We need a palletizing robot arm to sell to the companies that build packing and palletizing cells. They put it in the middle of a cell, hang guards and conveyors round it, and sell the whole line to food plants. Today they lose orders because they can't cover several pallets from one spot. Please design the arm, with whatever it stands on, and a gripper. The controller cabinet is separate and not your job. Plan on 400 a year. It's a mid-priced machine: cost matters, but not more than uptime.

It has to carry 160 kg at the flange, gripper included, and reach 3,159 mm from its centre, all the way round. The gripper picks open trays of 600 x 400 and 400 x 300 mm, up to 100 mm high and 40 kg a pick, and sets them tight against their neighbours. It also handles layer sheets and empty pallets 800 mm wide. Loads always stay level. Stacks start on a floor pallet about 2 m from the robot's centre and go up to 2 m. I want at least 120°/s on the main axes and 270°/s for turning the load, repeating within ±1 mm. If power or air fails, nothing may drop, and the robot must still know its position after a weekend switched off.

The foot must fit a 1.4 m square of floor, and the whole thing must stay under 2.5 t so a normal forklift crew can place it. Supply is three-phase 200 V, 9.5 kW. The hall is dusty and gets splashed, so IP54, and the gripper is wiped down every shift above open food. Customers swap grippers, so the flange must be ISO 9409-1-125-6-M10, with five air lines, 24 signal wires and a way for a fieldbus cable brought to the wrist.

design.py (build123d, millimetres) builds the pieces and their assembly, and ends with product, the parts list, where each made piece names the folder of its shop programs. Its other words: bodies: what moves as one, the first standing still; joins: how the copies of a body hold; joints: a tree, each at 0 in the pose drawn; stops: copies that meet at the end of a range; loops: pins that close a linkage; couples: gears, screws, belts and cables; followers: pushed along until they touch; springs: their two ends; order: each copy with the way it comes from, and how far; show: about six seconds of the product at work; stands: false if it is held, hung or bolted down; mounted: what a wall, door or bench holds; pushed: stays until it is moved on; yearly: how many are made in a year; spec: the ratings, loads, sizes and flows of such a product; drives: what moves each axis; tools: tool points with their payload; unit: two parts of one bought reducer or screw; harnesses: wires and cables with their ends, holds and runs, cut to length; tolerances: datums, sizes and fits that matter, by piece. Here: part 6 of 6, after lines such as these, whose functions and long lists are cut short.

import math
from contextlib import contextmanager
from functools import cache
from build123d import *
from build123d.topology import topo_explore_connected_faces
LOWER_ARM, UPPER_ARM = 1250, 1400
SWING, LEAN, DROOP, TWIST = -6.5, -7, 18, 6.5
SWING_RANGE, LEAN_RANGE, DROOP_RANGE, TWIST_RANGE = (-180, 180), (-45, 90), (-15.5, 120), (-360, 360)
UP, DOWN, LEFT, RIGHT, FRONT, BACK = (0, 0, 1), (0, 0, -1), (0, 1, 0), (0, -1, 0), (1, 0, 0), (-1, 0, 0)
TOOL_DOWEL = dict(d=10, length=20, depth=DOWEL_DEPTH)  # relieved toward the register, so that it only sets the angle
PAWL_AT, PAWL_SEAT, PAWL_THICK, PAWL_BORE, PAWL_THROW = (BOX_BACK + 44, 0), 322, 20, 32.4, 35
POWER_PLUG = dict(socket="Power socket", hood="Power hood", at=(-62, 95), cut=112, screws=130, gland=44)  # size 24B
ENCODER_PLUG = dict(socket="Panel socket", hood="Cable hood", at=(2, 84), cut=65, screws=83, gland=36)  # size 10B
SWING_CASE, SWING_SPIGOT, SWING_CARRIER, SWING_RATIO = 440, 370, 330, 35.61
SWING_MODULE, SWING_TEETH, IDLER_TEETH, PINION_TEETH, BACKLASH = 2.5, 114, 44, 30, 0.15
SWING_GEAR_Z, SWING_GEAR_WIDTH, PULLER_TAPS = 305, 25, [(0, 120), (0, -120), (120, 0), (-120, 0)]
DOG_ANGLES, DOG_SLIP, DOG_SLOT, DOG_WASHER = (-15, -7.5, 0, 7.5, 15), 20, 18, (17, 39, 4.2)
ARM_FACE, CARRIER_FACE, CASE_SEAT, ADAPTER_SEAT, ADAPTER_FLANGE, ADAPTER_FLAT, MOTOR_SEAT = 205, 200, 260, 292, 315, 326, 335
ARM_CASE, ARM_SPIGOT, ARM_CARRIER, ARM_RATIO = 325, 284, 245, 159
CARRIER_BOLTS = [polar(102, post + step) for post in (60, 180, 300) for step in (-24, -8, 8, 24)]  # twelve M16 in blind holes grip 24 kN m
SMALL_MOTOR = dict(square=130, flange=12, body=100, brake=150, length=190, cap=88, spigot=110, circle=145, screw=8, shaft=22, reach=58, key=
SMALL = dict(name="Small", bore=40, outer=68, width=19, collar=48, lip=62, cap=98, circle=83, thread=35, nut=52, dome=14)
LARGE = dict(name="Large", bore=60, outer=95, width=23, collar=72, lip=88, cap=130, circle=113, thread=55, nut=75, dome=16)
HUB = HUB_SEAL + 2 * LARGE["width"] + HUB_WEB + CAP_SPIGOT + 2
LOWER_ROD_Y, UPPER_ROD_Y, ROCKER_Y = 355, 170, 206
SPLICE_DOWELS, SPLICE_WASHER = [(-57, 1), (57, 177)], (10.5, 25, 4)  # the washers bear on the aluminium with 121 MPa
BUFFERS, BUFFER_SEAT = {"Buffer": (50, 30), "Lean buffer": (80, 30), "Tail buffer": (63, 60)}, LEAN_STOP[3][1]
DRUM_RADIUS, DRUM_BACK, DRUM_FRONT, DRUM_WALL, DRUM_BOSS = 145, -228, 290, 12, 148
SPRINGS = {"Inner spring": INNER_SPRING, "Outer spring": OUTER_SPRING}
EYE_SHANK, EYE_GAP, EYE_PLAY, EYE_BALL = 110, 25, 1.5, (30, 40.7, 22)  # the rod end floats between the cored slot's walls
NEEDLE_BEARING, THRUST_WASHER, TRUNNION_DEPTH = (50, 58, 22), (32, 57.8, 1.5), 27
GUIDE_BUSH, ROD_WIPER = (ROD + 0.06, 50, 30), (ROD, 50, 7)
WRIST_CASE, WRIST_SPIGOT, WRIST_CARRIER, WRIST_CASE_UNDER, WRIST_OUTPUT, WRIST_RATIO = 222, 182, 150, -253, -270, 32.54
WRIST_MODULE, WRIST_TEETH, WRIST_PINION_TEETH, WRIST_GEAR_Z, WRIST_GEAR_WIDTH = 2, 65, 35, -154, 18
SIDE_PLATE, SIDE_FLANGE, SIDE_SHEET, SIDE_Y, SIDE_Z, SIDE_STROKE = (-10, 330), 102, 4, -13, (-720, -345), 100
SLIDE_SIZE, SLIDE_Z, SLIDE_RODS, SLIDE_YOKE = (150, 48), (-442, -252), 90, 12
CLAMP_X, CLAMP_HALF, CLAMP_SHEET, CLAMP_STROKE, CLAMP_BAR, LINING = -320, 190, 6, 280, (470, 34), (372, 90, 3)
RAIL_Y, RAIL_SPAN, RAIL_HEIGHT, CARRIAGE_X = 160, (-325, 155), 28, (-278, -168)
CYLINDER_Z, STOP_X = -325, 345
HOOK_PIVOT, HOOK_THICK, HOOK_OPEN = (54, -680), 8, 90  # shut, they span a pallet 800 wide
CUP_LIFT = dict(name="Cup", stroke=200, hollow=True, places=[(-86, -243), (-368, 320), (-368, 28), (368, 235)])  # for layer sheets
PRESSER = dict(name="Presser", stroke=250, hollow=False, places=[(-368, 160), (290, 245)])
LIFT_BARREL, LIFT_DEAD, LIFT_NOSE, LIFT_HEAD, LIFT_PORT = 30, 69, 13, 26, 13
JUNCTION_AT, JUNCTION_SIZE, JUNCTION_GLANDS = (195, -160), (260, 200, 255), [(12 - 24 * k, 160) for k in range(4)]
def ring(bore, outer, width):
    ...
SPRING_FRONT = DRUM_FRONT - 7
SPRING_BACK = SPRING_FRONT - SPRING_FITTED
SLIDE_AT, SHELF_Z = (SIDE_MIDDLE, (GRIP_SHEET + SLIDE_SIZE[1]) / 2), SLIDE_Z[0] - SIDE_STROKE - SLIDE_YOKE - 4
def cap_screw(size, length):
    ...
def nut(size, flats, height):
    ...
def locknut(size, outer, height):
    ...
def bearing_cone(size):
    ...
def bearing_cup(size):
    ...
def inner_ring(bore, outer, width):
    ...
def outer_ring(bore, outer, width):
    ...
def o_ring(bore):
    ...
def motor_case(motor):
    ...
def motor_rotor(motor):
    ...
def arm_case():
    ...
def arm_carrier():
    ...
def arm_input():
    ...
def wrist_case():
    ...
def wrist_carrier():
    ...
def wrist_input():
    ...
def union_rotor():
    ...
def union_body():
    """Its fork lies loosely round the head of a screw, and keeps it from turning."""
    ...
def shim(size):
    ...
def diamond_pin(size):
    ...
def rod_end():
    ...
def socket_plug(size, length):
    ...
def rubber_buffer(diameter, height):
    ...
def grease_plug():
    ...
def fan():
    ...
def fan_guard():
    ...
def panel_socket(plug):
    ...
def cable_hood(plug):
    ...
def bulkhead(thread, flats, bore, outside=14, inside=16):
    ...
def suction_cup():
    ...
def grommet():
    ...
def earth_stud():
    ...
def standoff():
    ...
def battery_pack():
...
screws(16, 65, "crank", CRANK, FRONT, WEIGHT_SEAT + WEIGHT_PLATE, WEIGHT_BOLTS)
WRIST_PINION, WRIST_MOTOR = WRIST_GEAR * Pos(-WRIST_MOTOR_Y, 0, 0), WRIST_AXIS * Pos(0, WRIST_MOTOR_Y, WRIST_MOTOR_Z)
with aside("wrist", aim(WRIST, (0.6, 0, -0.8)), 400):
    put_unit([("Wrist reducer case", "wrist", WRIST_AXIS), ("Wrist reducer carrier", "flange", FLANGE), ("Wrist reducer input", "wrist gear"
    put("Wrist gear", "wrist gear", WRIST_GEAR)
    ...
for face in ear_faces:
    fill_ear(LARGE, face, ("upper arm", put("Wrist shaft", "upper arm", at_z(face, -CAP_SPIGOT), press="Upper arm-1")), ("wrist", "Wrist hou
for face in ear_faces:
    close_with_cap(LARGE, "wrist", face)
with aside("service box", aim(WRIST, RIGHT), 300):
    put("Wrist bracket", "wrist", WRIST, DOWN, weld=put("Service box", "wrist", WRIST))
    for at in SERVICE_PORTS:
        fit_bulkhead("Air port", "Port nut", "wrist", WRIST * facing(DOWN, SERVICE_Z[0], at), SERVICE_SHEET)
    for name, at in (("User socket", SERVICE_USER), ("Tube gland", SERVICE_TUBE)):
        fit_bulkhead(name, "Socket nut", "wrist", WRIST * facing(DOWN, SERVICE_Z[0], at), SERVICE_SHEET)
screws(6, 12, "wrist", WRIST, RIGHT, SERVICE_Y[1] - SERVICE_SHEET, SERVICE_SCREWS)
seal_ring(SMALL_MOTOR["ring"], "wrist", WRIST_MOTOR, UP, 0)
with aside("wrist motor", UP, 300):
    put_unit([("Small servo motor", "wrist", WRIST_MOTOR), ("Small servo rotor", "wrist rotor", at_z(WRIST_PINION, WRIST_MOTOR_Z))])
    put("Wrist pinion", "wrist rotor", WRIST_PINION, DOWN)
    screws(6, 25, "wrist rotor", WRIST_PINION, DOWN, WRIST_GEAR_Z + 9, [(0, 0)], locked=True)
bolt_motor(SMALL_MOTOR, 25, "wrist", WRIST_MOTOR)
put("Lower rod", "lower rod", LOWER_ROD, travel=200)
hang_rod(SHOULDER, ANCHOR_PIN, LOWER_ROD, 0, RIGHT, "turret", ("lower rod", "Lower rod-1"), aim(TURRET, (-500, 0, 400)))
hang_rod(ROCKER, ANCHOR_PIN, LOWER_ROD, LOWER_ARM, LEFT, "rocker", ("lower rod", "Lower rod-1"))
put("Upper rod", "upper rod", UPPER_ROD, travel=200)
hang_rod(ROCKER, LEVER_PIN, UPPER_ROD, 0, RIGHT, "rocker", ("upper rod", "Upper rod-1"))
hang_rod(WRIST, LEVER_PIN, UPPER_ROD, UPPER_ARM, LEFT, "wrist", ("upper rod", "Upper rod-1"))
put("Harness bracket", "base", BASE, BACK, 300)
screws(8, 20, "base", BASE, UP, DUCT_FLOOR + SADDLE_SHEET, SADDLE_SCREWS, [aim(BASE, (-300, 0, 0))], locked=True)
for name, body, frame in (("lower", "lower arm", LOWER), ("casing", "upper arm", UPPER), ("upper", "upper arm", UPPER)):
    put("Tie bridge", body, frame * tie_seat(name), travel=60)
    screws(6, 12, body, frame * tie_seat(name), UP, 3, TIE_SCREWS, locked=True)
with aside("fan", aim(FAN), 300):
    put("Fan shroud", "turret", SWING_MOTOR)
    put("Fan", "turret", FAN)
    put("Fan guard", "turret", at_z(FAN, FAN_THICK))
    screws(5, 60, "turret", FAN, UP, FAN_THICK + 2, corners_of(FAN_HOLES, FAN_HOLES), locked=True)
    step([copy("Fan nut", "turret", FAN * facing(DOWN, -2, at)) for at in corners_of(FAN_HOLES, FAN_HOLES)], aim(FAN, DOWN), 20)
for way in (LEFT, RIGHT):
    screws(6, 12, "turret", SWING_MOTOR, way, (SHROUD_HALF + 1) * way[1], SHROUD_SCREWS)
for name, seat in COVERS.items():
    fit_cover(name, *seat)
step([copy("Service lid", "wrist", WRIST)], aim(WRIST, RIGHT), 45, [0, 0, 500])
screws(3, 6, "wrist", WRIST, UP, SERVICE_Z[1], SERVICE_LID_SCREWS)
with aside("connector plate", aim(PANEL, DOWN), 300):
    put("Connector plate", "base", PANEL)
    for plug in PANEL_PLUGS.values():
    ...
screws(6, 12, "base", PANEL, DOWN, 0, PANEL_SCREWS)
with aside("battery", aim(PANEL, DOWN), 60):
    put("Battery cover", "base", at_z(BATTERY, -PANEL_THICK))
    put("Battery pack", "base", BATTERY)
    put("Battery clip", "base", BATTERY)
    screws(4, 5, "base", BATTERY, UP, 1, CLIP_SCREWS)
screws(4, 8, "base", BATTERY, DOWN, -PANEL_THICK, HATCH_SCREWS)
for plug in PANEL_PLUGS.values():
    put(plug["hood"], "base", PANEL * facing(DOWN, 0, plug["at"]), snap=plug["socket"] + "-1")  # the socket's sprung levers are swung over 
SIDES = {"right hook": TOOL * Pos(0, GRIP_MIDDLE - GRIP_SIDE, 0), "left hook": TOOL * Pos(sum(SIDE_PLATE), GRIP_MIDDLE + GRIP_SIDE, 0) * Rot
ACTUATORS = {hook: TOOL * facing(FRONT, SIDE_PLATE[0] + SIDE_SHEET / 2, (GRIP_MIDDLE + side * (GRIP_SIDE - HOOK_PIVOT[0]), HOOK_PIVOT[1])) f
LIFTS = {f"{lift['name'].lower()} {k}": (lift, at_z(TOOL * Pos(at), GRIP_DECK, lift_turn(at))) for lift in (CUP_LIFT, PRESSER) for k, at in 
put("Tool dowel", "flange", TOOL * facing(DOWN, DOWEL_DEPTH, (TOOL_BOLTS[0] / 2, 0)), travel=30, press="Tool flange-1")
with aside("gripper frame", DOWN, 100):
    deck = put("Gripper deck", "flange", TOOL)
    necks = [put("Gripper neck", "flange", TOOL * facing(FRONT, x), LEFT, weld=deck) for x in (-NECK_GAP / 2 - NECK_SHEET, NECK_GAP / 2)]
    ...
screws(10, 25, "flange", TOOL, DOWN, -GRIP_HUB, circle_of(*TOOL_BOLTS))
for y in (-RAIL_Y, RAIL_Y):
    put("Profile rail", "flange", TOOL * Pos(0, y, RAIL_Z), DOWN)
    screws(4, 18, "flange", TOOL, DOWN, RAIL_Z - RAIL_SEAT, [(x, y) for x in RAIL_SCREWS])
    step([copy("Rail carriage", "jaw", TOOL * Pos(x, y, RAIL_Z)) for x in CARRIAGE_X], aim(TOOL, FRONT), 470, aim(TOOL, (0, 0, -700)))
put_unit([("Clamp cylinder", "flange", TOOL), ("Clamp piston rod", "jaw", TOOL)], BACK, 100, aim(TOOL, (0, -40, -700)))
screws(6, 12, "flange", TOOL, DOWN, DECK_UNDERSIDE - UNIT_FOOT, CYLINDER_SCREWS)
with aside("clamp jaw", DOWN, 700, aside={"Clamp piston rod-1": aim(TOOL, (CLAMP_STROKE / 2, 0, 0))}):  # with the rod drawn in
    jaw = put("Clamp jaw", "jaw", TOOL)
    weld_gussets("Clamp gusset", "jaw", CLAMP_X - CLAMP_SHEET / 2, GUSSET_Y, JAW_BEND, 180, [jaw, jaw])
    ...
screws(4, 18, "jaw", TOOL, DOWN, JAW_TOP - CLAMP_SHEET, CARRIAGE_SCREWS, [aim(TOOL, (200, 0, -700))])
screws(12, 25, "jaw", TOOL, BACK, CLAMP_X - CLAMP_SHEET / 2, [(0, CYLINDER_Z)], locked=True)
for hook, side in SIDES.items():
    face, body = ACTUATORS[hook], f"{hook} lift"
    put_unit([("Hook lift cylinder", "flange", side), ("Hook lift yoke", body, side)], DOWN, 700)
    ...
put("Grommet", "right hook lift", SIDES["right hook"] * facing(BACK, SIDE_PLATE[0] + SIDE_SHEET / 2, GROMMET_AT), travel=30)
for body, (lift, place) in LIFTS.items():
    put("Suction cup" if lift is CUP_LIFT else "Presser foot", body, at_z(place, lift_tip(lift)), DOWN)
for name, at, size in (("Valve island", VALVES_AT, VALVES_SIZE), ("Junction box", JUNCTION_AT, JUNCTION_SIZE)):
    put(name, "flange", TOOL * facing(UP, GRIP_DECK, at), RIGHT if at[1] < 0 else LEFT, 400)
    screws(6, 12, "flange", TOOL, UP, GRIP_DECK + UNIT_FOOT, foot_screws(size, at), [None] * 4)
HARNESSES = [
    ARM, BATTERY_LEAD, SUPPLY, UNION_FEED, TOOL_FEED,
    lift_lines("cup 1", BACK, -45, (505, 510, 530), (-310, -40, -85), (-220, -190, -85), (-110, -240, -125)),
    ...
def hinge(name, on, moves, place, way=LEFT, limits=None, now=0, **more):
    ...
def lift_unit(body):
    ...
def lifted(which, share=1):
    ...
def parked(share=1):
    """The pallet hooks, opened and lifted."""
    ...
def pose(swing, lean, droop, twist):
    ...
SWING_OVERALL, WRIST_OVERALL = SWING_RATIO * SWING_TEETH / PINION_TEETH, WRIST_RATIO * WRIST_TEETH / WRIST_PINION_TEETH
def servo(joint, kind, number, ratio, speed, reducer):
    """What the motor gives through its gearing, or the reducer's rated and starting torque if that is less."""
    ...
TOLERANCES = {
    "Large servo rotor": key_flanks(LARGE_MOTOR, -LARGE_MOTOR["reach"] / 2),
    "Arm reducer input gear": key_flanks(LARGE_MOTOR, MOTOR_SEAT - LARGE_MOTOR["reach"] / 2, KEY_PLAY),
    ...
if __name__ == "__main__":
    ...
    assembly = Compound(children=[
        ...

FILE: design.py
        *[place * inner_ring(25, 52, 15) for place in PLACES["Idler bearing inner ring"]],  # Idler bearing inner ring
        *[place * outer_ring(25, 52, 15) for place in PLACES["Idler bearing outer ring"]],  # Idler bearing outer ring
        PLACES["Idler locknut"][0] * locknut(*LOCKNUTS["Idler locknut"]),  # Idler locknut-1
        *[place * grease_plug() for place in PLACES["Grease plug"]],  # Grease plug
        *[place * ring(*DOG_WASHER) for place in PLACES["Dog washer"]],  # Dog washer
        *[place * rubber_buffer(*BUFFERS["Lean buffer"]) for place in PLACES["Lean buffer"]],  # Lean buffer
        PLACES["Tail buffer"][0] * rubber_buffer(*BUFFERS["Tail buffer"]),  # Tail buffer-1
        *[place * rubber_buffer(*BUFFERS["Buffer"]) for place in PLACES["Buffer"]],  # Buffer
        *[place * socket_plug(*PLUGS["Shoulder plug"]) for place in PLACES["Shoulder plug"]],  # Shoulder plug
        *[place * ring(*SPLICE_WASHER) for place in PLACES["Splice washer"]],  # Splice washer
        PLACES["Balancer nut"][0] * nut(24, 36, 22),  # Balancer nut-1
        PLACES["Guide bush"][0] * ring(*GUIDE_BUSH),  # Guide bush-1
        PLACES["Rod wiper"][0] * ring(*ROD_WIPER),  # Rod wiper-1
        PLACES["Rod end"][0] * rod_end(),  # Rod end-1
        PLACES["Rod end ball"][0] * ring(*EYE_BALL),  # Rod end ball-1
        *[place * ring(*THRUST_WASHER) for place in PLACES["Thrust washer"]],  # Thrust washer
        *[place * ring(NEEDLE_BEARING[0] + 0.03, *NEEDLE_BEARING[1:]) for place in PLACES["Trunnion bearing"]],  # Trunnion bearing
        *[place * socket_plug(*PLUGS["Trunnion plug"]) for place in PLACES["Trunnion plug"]],  # Trunnion plug
        PLACES["Crank bearing inner ring"][0] * inner_ring(100, 150, 24),  # Crank bearing inner ring-1
        PLACES["Crank bearing outer ring"][0] * outer_ring(100, 150, 24),  # Crank bearing outer ring-1
        *[place * o_ring(228) for place in PLACES["O-ring 228"]],  # O-ring 228
        *[place * arm_case() for place in PLACES["Arm reducer case"]],  # Arm reducer case
        *[place * arm_carrier() for place in PLACES["Arm reducer carrier"]],  # Arm reducer carrier
        *[place * o_ring(265) for place in PLACES["O-ring 265"]],  # O-ring 265
        *[place * arm_input() for place in PLACES["Arm reducer input gear"]],  # Arm reducer input gear
        *[place * ring(*SEALS["Large fork seal"]) for place in PLACES["Large fork seal"]],  # Large fork seal
        *[place * bearing_cone(LARGE) for place in PLACES["Large bearing inner ring"]],  # Large bearing inner ring
        *[place * bearing_cup(LARGE) for place in PLACES["Large bearing outer ring"]],  # Large bearing outer ring
        *[place * shim(LARGE) for place in PLACES["Large shim"]],  # Large shim
        *[place * socket_plug(*PLUGS["Port plug"]) for place in PLACES["Port plug"]],  # Port plug
        PLACES["Large locknut"][0] * locknut(*LOCKNUTS["Large locknut"]),  # Large locknut-1
        *[place * ring(*SEALS["Small fork seal"]) for place in PLACES["Small fork seal"]],  # Small fork seal
        *[place * bearing_cone(SMALL) for place in PLACES["Small bearing inner ring"]],  # Small bearing inner ring
        *[place * bearing_cup(SMALL) for place in PLACES["Small bearing outer ring"]],  # Small bearing outer ring
        *[place * shim(SMALL) for place in PLACES["Small shim"]],  # Small shim
        PLACES["Wrist reducer case"][0] * wrist_case(),  # Wrist reducer case-1
        PLACES["Wrist reducer carrier"][0] * wrist_carrier(),  # Wrist reducer carrier-1
        PLACES["Wrist reducer input"][0] * wrist_input(),  # Wrist reducer input-1
        PLACES["Wrist gear bearing inner ring"][0] * inner_ring(65, 85, 10),  # Wrist gear bearing inner ring-1
        PLACES["Wrist gear bearing outer ring"][0] * outer_ring(65, 85, 10),  # Wrist gear bearing outer ring-1
        PLACES["O-ring 47"][0] * o_ring(47),  # O-ring 47-1
        PLACES["Wrist seal"][0] * ring(*SEALS["Wrist seal"]),  # Wrist seal-1
        PLACES["O-ring 160"][0] * o_ring(160),  # O-ring 160-1
        PLACES["Rotary union"][0] * union_body(),  # Rotary union-1
        PLACES["Rotary union rotor"][0] * union_rotor(),  # Rotary union rotor-1
        PLACES["Union set screw"][0] * socket_plug(5, 5),  # Union set screw-1
        *[place * bulkhead(16, 22, 6) for place in PLACES["Air port"]],  # Air port
        *[place * nut(16, 24, 8) for place in PLACES["Port nut"]],  # Port nut
        *[place * bulkhead(20, 27, 2, 20) for place in PLACES["User socket"]],  # User socket
        *[place * nut(20, 30, 10) for place in PLACES["Socket nut"]],  # Socket nut
        *[place * bulkhead(20, 27, 6) for place in PLACES["Tube gland"]],  # Tube gland
        PLACES["O-ring 118"][0] * o_ring(118),  # O-ring 118-1
        PLACES["Small servo motor"][0] * motor_case(SMALL_MOTOR),  # Small servo motor-1
        PLACES["Small servo rotor"][0] * motor_rotor(SMALL_MOTOR),  # Small servo rotor-1
        *[place * ring(*SEALS["Small eye seal"]) for place in PLACES["Small eye seal"]],  # Small eye seal
        *[place * locknut(*LOCKNUTS["Small locknut"]) for place in PLACES["Small locknut"]],  # Small locknut
        PLACES["Fan"][0] * fan(),  # Fan-1
        PLACES["Fan guard"][0] * fan_guard(),  # Fan guard-1
        *[place * nut(5, 8, 4.7) for place in PLACES["Fan nut"]],  # Fan nut

        PLACES["Power socket"][0] * panel_socket(POWER_PLUG),  # Power socket-1
        PLACES["Panel socket"][0] * panel_socket(ENCODER_PLUG),  # Panel socket-1
        PLACES["Earth stud"][0] * earth_stud(),  # Earth stud-1
        PLACES["Nut M6"][0] * nut(6, 10, 5.2),  # Nut M6-1
        *[place * standoff() for place in PLACES["Standoff"]],  # Standoff
        PLACES["Battery pack"][0] * battery_pack(),  # Battery pack-1
        PLACES["Power hood"][0] * cable_hood(POWER_PLUG),  # Power hood-1
        PLACES["Cable hood"][0] * cable_hood(ENCODER_PLUG),  # Cable hood-1
        PLACES["Tool dowel"][0] * diamond_pin(TOOL_DOWEL),  # Tool dowel-1
        *[place * lift_barrel(CUP_LIFT) for place in PLACES["Cup cylinder"]],  # Cup cylinder
        *[place * lift_rod(CUP_LIFT) for place in PLACES["Cup piston rod"]],  # Cup piston rod
        *[place * lift_barrel(PRESSER) for place in PLACES["Presser cylinder"]],  # Presser cylinder
        *[place * lift_rod(PRESSER) for place in PLACES["Presser piston rod"]],  # Presser piston rod
        *[place * profile_rail() for place in PLACES["Profile rail"]],  # Profile rail
        *[place * rail_carriage() for place in PLACES["Rail carriage"]],  # Rail carriage
        PLACES["Clamp cylinder"][0] * cylinder_barrel(),  # Clamp cylinder-1
        PLACES["Clamp piston rod"][0] * cylinder_rod(),  # Clamp piston rod-1
        *[place * slide_barrel() for place in PLACES["Hook lift cylinder"]],  # Hook lift cylinder
        *[place * slide_yoke() for place in PLACES["Hook lift yoke"]],  # Hook lift yoke
        *[place * actuator_case() for place in PLACES["Hook actuator"]],  # Hook actuator
        *[place * actuator_shaft() for place in PLACES["Hook actuator shaft"]],  # Hook actuator shaft
        *[place * ring(6.4, 18, 1.6) for place in PLACES["Hook washer"]],  # Hook washer
        PLACES["Grommet"][0] * grommet(),  # Grommet-1
        *[place * suction_cup() for place in PLACES["Suction cup"]],  # Suction cup
        *[place * presser_foot() for place in PLACES["Presser foot"]],  # Presser foot
        PLACES["Valve island"][0] * valve_island(),  # Valve island-1
        PLACES["Junction box"][0] * footed_box(JUNCTION_SIZE, glands=JUNCTION_GLANDS),  # Junction box-1
        *[place * cap_screw(8, 30) for place in PLACES["Screw M8x30, thread lock"]],  # Screw M8x30, thread lock
        *[place * cap_screw(12, 45) for place in PLACES["Screw M12x45"]],  # Screw M12x45
        *[place * cap_screw(16, 55) for place in PLACES["Screw M16x55"]],  # Screw M16x55
        *[place * cap_screw(20, 80) for place in PLACES["Screw M20x80"]],  # Screw M20x80
        *[place * cap_screw(12, 35) for place in PLACES["Screw M12x35"]],  # Screw M12x35
        PLACES["Screw M8x40, thread lock"][0] * cap_screw(8, 40),  # Screw M8x40, thread lock-1
        *[place * cap_screw(10, 40) for place in PLACES["Screw M10x40"]],  # Screw M10x40
        *[place * cap_screw(6, 12) for place in PLACES["Screw M6x12, thread lock"]],  # Screw M6x12, thread lock
        *[place * cap_screw(6, 10) for place in PLACES["Screw M6x10, thread lock"]],  # Screw M6x10, thread lock
        *[place * cap_screw(12, 40) for place in PLACES["Screw M12x40"]],  # Screw M12x40
        *[place * cap_screw(6, 18) for place in PLACES["Screw M6x18"]],  # Screw M6x18
        *[place * cap_screw(6, 12) for place in PLACES["Screw M6x12"]],  # Screw M6x12
        PLACES["Screw M10x35, thread lock"][0] * cap_screw(10, 35),  # Screw M10x35, thread lock-1
        *[place * cap_screw(16, 100) for place in PLACES["Screw M16x100"]],  # Screw M16x100
        *[place * cap_screw(12, 75) for place in PLACES["Screw M12x75"]],  # Screw M12x75
        *[place * cap_screw(8, 25) for place in PLACES["Screw M8x25, thread lock"]],  # Screw M8x25, thread lock
        *[place * cap_screw(10, 25) for place in PLACES["Screw M10x25"]],  # Screw M10x25
        *[place * cap_screw(16, 65) for place in PLACES["Screw M16x65"]],  # Screw M16x65
        *[place * cap_screw(6, 25) for place in PLACES["Screw M6x25, thread lock"]],  # Screw M6x25, thread lock
        *[place * cap_screw(8, 85) for place in PLACES["Screw M8x85"]],  # Screw M8x85
        *[place * cap_screw(10, 35) for place in PLACES["Screw M10x35"]],  # Screw M10x35
        *[place * cap_screw(8, 25) for place in PLACES["Screw M8x25"]],  # Screw M8x25
        *[place * cap_screw(5, 60) for place in PLACES["Screw M5x60, thread lock"]],  # Screw M5x60, thread lock
        *[place * cap_screw(3, 6) for place in PLACES["Screw M3x6"]],  # Screw M3x6
        *[place * cap_screw(4, 8) for place in PLACES["Screw M4x8"]],  # Screw M4x8
        *[place * cap_screw(4, 5) for place in PLACES["Screw M4x5"]],  # Screw M4x5
        *[place * cap_screw(4, 18) for place in PLACES["Screw M4x18"]],  # Screw M4x18
        PLACES["Screw M12x25, thread lock"][0] * cap_screw(12, 25),  # Screw M12x25, thread lock-1
        *[place * cap_screw(6, 16) for place in PLACES["Screw M6x16, thread lock"]],  # Screw M6x16, thread lock
        *[place * cap_screw(16, 70) for place in PLACES["Screw M16x70, thread lock"]],  # Screw M16x70, thread lock
        *[place * cap_screw(10, 45) for place in PLACES["Screw M10x45, thread lock"]],  # Screw M10x45, thread lock
        *[place * cap_screw(8, 20) for place in PLACES["Screw M8x20, thread lock"]],  # Screw M8x20, thread lock
    ])

product = {
    "name": "Four-axis palletizing industrial robot arm, 160 kg",
    "yearly": 400,
    "pieces": PIECES,
    "bodies": BODIES,
    "joins": JOINS,
    "joints": [
        hinge("swing", "base", "turret", at_z(BASE, 230), UP, SWING_RANGE, SWING),
        # The controller keeps the two arms between 20 and 169.5 degrees apart, so each runs its whole range with the other placed for it.
        # Swing and lower arm have hard stops past their ranges. The angle between the arms has a buffer at each end: the crank meets one
        # at 19.5 degrees and the tail the other at 170.4. The upper arm's own ends, where nothing is in its way, are kept by the controller.
        hinge("lower arm", "turret", "lower arm", SHOULDER * Pos(0, 245, 0), LEFT, LEAN_RANGE, LEAN, after={"upper arm": 15 - DROOP}),
        hinge("upper arm", "turret", "crank", SHOULDER * Pos(0, -245, 0), LEFT, DROOP_RANGE, DROOP, after={"lower arm": 60 - LEAN}),
        hinge("elbow", "lower arm", "upper arm", ROCKER),
        hinge("crank pin", "crank", "rear link", LINK),
        hinge("rocker", "lower arm", "rocker", ROCKER * Pos(0, ROCKER_Y + HUB / 2, 0)),
        hinge("anchor pin", "turret", "lower rod", LOWER_ROD),
        hinge("rocker pin", "rocker", "upper rod", UPPER_ROD),
        hinge("wrist pivot", "upper arm", "wrist", WRIST),
        hinge("flange", "wrist", "flange", at_z(WRIST_AXIS, -220), UP, TWIST_RANGE, TWIST),
        hinge("stop pawl", "base", "pawl", at_z(PAWL, PAWL_THICK / 2), UP, (-PAWL_THROW, PAWL_THROW)),
        hinge("trunnion", "turret", "drum", DRUM),
        {"name": "balancer", "type": "slide", "on": "drum", "moves": "balancer rod", "at": spot(at_z(DRUM, DRUM_FRONT)), "axis": aim(DRUM), "range": [-15, 112]},
        hinge("swing gear", "turret", "swing gear", at_z(TURRET, 346), UP),
        hinge("idler", "turret", "idler", at_z(IDLER, SWING_GEAR_Z + 15), UP),
        hinge("swing rotor", "turret", "swing rotor", SWING_MOTOR, UP),
        hinge("lower arm rotor", "turret", "lower arm rotor", SHOULDER * Pos(0, MOTOR_SEAT, 0)),
        hinge("upper arm rotor", "turret", "crank rotor", SHOULDER * Pos(0, -MOTOR_SEAT, 0)),
        hinge("wrist gear", "wrist", "wrist gear", at_z(WRIST_AXIS, -129), UP),
        hinge("wrist rotor", "wrist", "wrist rotor", WRIST_MOTOR, UP),
        {"name": "tray clamp", "type": "slide", "on": "flange", "moves": "jaw", "at": spot(TOOL, (CARRIAGE_X[0], 0, CYLINDER_Z)), "axis": aim(TOOL, FRONT), "range": [0, CLAMP_STROKE]},
        *[{"name": f"{hook} lift", "type": "slide", "on": "flange", "moves": f"{hook} lift", "at": spot(side, (*SLIDE_AT, SLIDE_Z[0] + 20)), "axis": aim(side), "range": [0, SIDE_STROKE]} for hook, side in SIDES.items()],
        *[hinge(hook, f"{hook} lift", hook, face, way, (0, HOOK_OPEN)) for (hook, face), way in zip(ACTUATORS.items(), (DOWN, UP))],
        *[{"name": body, "type": "slide", "on": "flange", "moves": body, "at": spot(at_z(place, -lift["stroke"] - 50)), "axis": aim(place), "range": [0, lift["stroke"]]} for body, (lift, place) in LIFTS.items()],
    ],
    "loops": [
        {"between": ["rear link", "upper arm"], "at": spot(LINK, (0, 0, LOWER_ARM)), "axis": aim(LINK, LEFT)},
        {"between": ["lower rod", "rocker"], "at": spot(LOWER_ROD, (LOWER_ARM, 0, 0)), "axis": aim(LOWER_ROD, LEFT)},
        {"between": ["upper rod", "wrist"], "at": spot(UPPER_ROD, (UPPER_ARM, 0, 0)), "axis": aim(UPPER_ROD, LEFT)},
        {"between": ["balancer rod", "lower arm"], "at": spot(ROD_END), "axis": aim(ROD_END, LEFT)},
    ],
    "couples": [
        {"follows": "swing gear", "drive": "swing", "ratio": SWING_RATIO, "between": ["Swing reducer input-1", "Swing reducer carrier-1"], "unit": True},
        {"follows": "idler", "drive": "swing gear", "ratio": -SWING_TEETH / IDLER_TEETH, "between": ["Idler gear-1", "Swing gear-1"]},
        {"follows": "swing rotor", "drive": "idler", "ratio": -IDLER_TEETH / PINION_TEETH, "between": ["Swing pinion-1", "Idler gear-1"]},
        {"follows": "lower arm rotor", "drive": "lower arm", "ratio": ARM_RATIO, "between": ["Arm reducer input gear-1", "Arm reducer carrier-1"], "unit": True},
        {"follows": "upper arm rotor", "drive": "upper arm", "ratio": ARM_RATIO, "between": ["Arm reducer input gear-2", "Arm reducer carrier-2"], "unit": True},
        {"follows": "wrist gear", "drive": "flange", "ratio": -WRIST_RATIO, "between": ["Wrist reducer input-1", "Wrist reducer carrier-1"], "unit": True},
        {"follows": "wrist rotor", "drive": "wrist gear", "ratio": -WRIST_TEETH / WRIST_PINION_TEETH, "between": ["Wrist pinion-1", "Wrist gear-1"]},
    ],
    "stops": [
        *[{"joint": "tray clamp", "at": limit, "between": ["Clamp piston rod-1", "Clamp cylinder-1"]} for limit in (0, CLAMP_STROKE)],
        *[{"joint": body, "at": limit, "between": lift_unit(body)[::-1]} for body, (lift, _) in LIFTS.items() for limit in (0, lift["stroke"])],
        *[{"joint": f"{hook} lift", "at": limit, "between": [f"Hook lift yoke-{k}", f"Hook lift cylinder-{k}"]} for k, hook in enumerate(SIDES, 1) for limit in (0, SIDE_STROKE)],
        *[{"joint": "stop pawl", "at": limit, "between": ["Stop pawl-1", "Base-1"]} for limit in (-PAWL_THROW, PAWL_THROW)],
    ],
    "followers": [{"joint": "stop pawl", "between": ["Stop pawl-1", "Swing dog-1"], "pushed": True}],
    "springs": [{"copy": f"{name}-1", "from": ["balancer rod", spot(at_z(DRUM, SPRING_BACK + spring["step"]))], "to": ["drum", spot(at_z(DRUM, SPRING_FRONT - spring["step"]))]} for name, spring in SPRINGS.items()],
    # With 160 kg on the flange, the gripper's 114 kg among them, the balancer leaves the lower arm's drive 2,750 N m at most to hold,
    # and the counterweight leaves the upper arm's 2,100 N m.
    "drives": [
        servo("swing", "Large", 1, SWING_OVERALL, 140, (3136, 7840)),
        servo("lower arm", "Large", 2, ARM_RATIO, 140, (4900, 12250)),
        servo("upper arm", "Large", 3, ARM_RATIO, 140, (4900, 12250)),
        servo("flange", "Small", 1, WRIST_OVERALL, 305, (490, 1225)),
        {"joint": "tray clamp", "by": ["Clamp cylinder-1", "Clamp piston rod-1"], "rated": 890, "peak": 990, "speed": 300},
        *[{"joint": hook, "by": [f"Hook actuator-{k}", f"Hook actuator shaft-{k}"], "rated": 18, "peak": 20, "speed": 120} for k, hook in enumerate(ACTUATORS, 1)],
        *[{"joint": f"{hook} lift", "by": [f"Hook lift cylinder-{k}", f"Hook lift yoke-{k}"], "rated": 325, "peak": 360, "speed": 300} for k, hook in enumerate(SIDES, 1)],
        *[{"joint": body, "by": lift_unit(body), "rated": 200, "peak": 225, "speed": 500} for body in LIFTS],
    ],
    "tools": [{"on": "Tool flange-1", "at": spot(TOOL), "payload_kg": 160}],
    "tolerances": TOLERANCES,
    "harnesses": HARNESSES,
    "order": ORDER[0],
    "show": [
        {"move": {**pose(-45, 35, 40, 45), **parked(), **lifted(CUP_LIFT), **lifted(PRESSER)}, "seconds": 1.2},
        {"move": {"tray clamp": 253}, "seconds": 0.9},
        {"move": pose(-10, 0, 0, 10), "seconds": 1},
        {"move": pose(70, 55, 30, -160), "seconds": 1.5},
        {"move": {"tray clamp": 0}, "seconds": 0.9},
        {"move": {**pose(SWING, LEAN, DROOP, TWIST), **parked(0)}, "seconds": 1.4},
        {"move": {**lifted(CUP_LIFT, 0), **lifted(PRESSER, 0)}, "seconds": 0.8},
    ],
    "stands": False,
    "mounted": ["Pedestal foot-1"],
    "spec": {"grams": 1700000 + 450000 + 95000, "volts": 200, "watts": 9500, "ip": 54, "mates": [["Tool flange-1", "PCD 125"]],
             "flows": [{"of": "air", "bar": 0.6, "in": spot(at_z(place, lift_tip(lift) - 10)), "out": spot(at_z(place, LIFT_HEAD - 2)), "bore": 4} for lift, place in LIFTS.values() if lift is CUP_LIFT]},
}
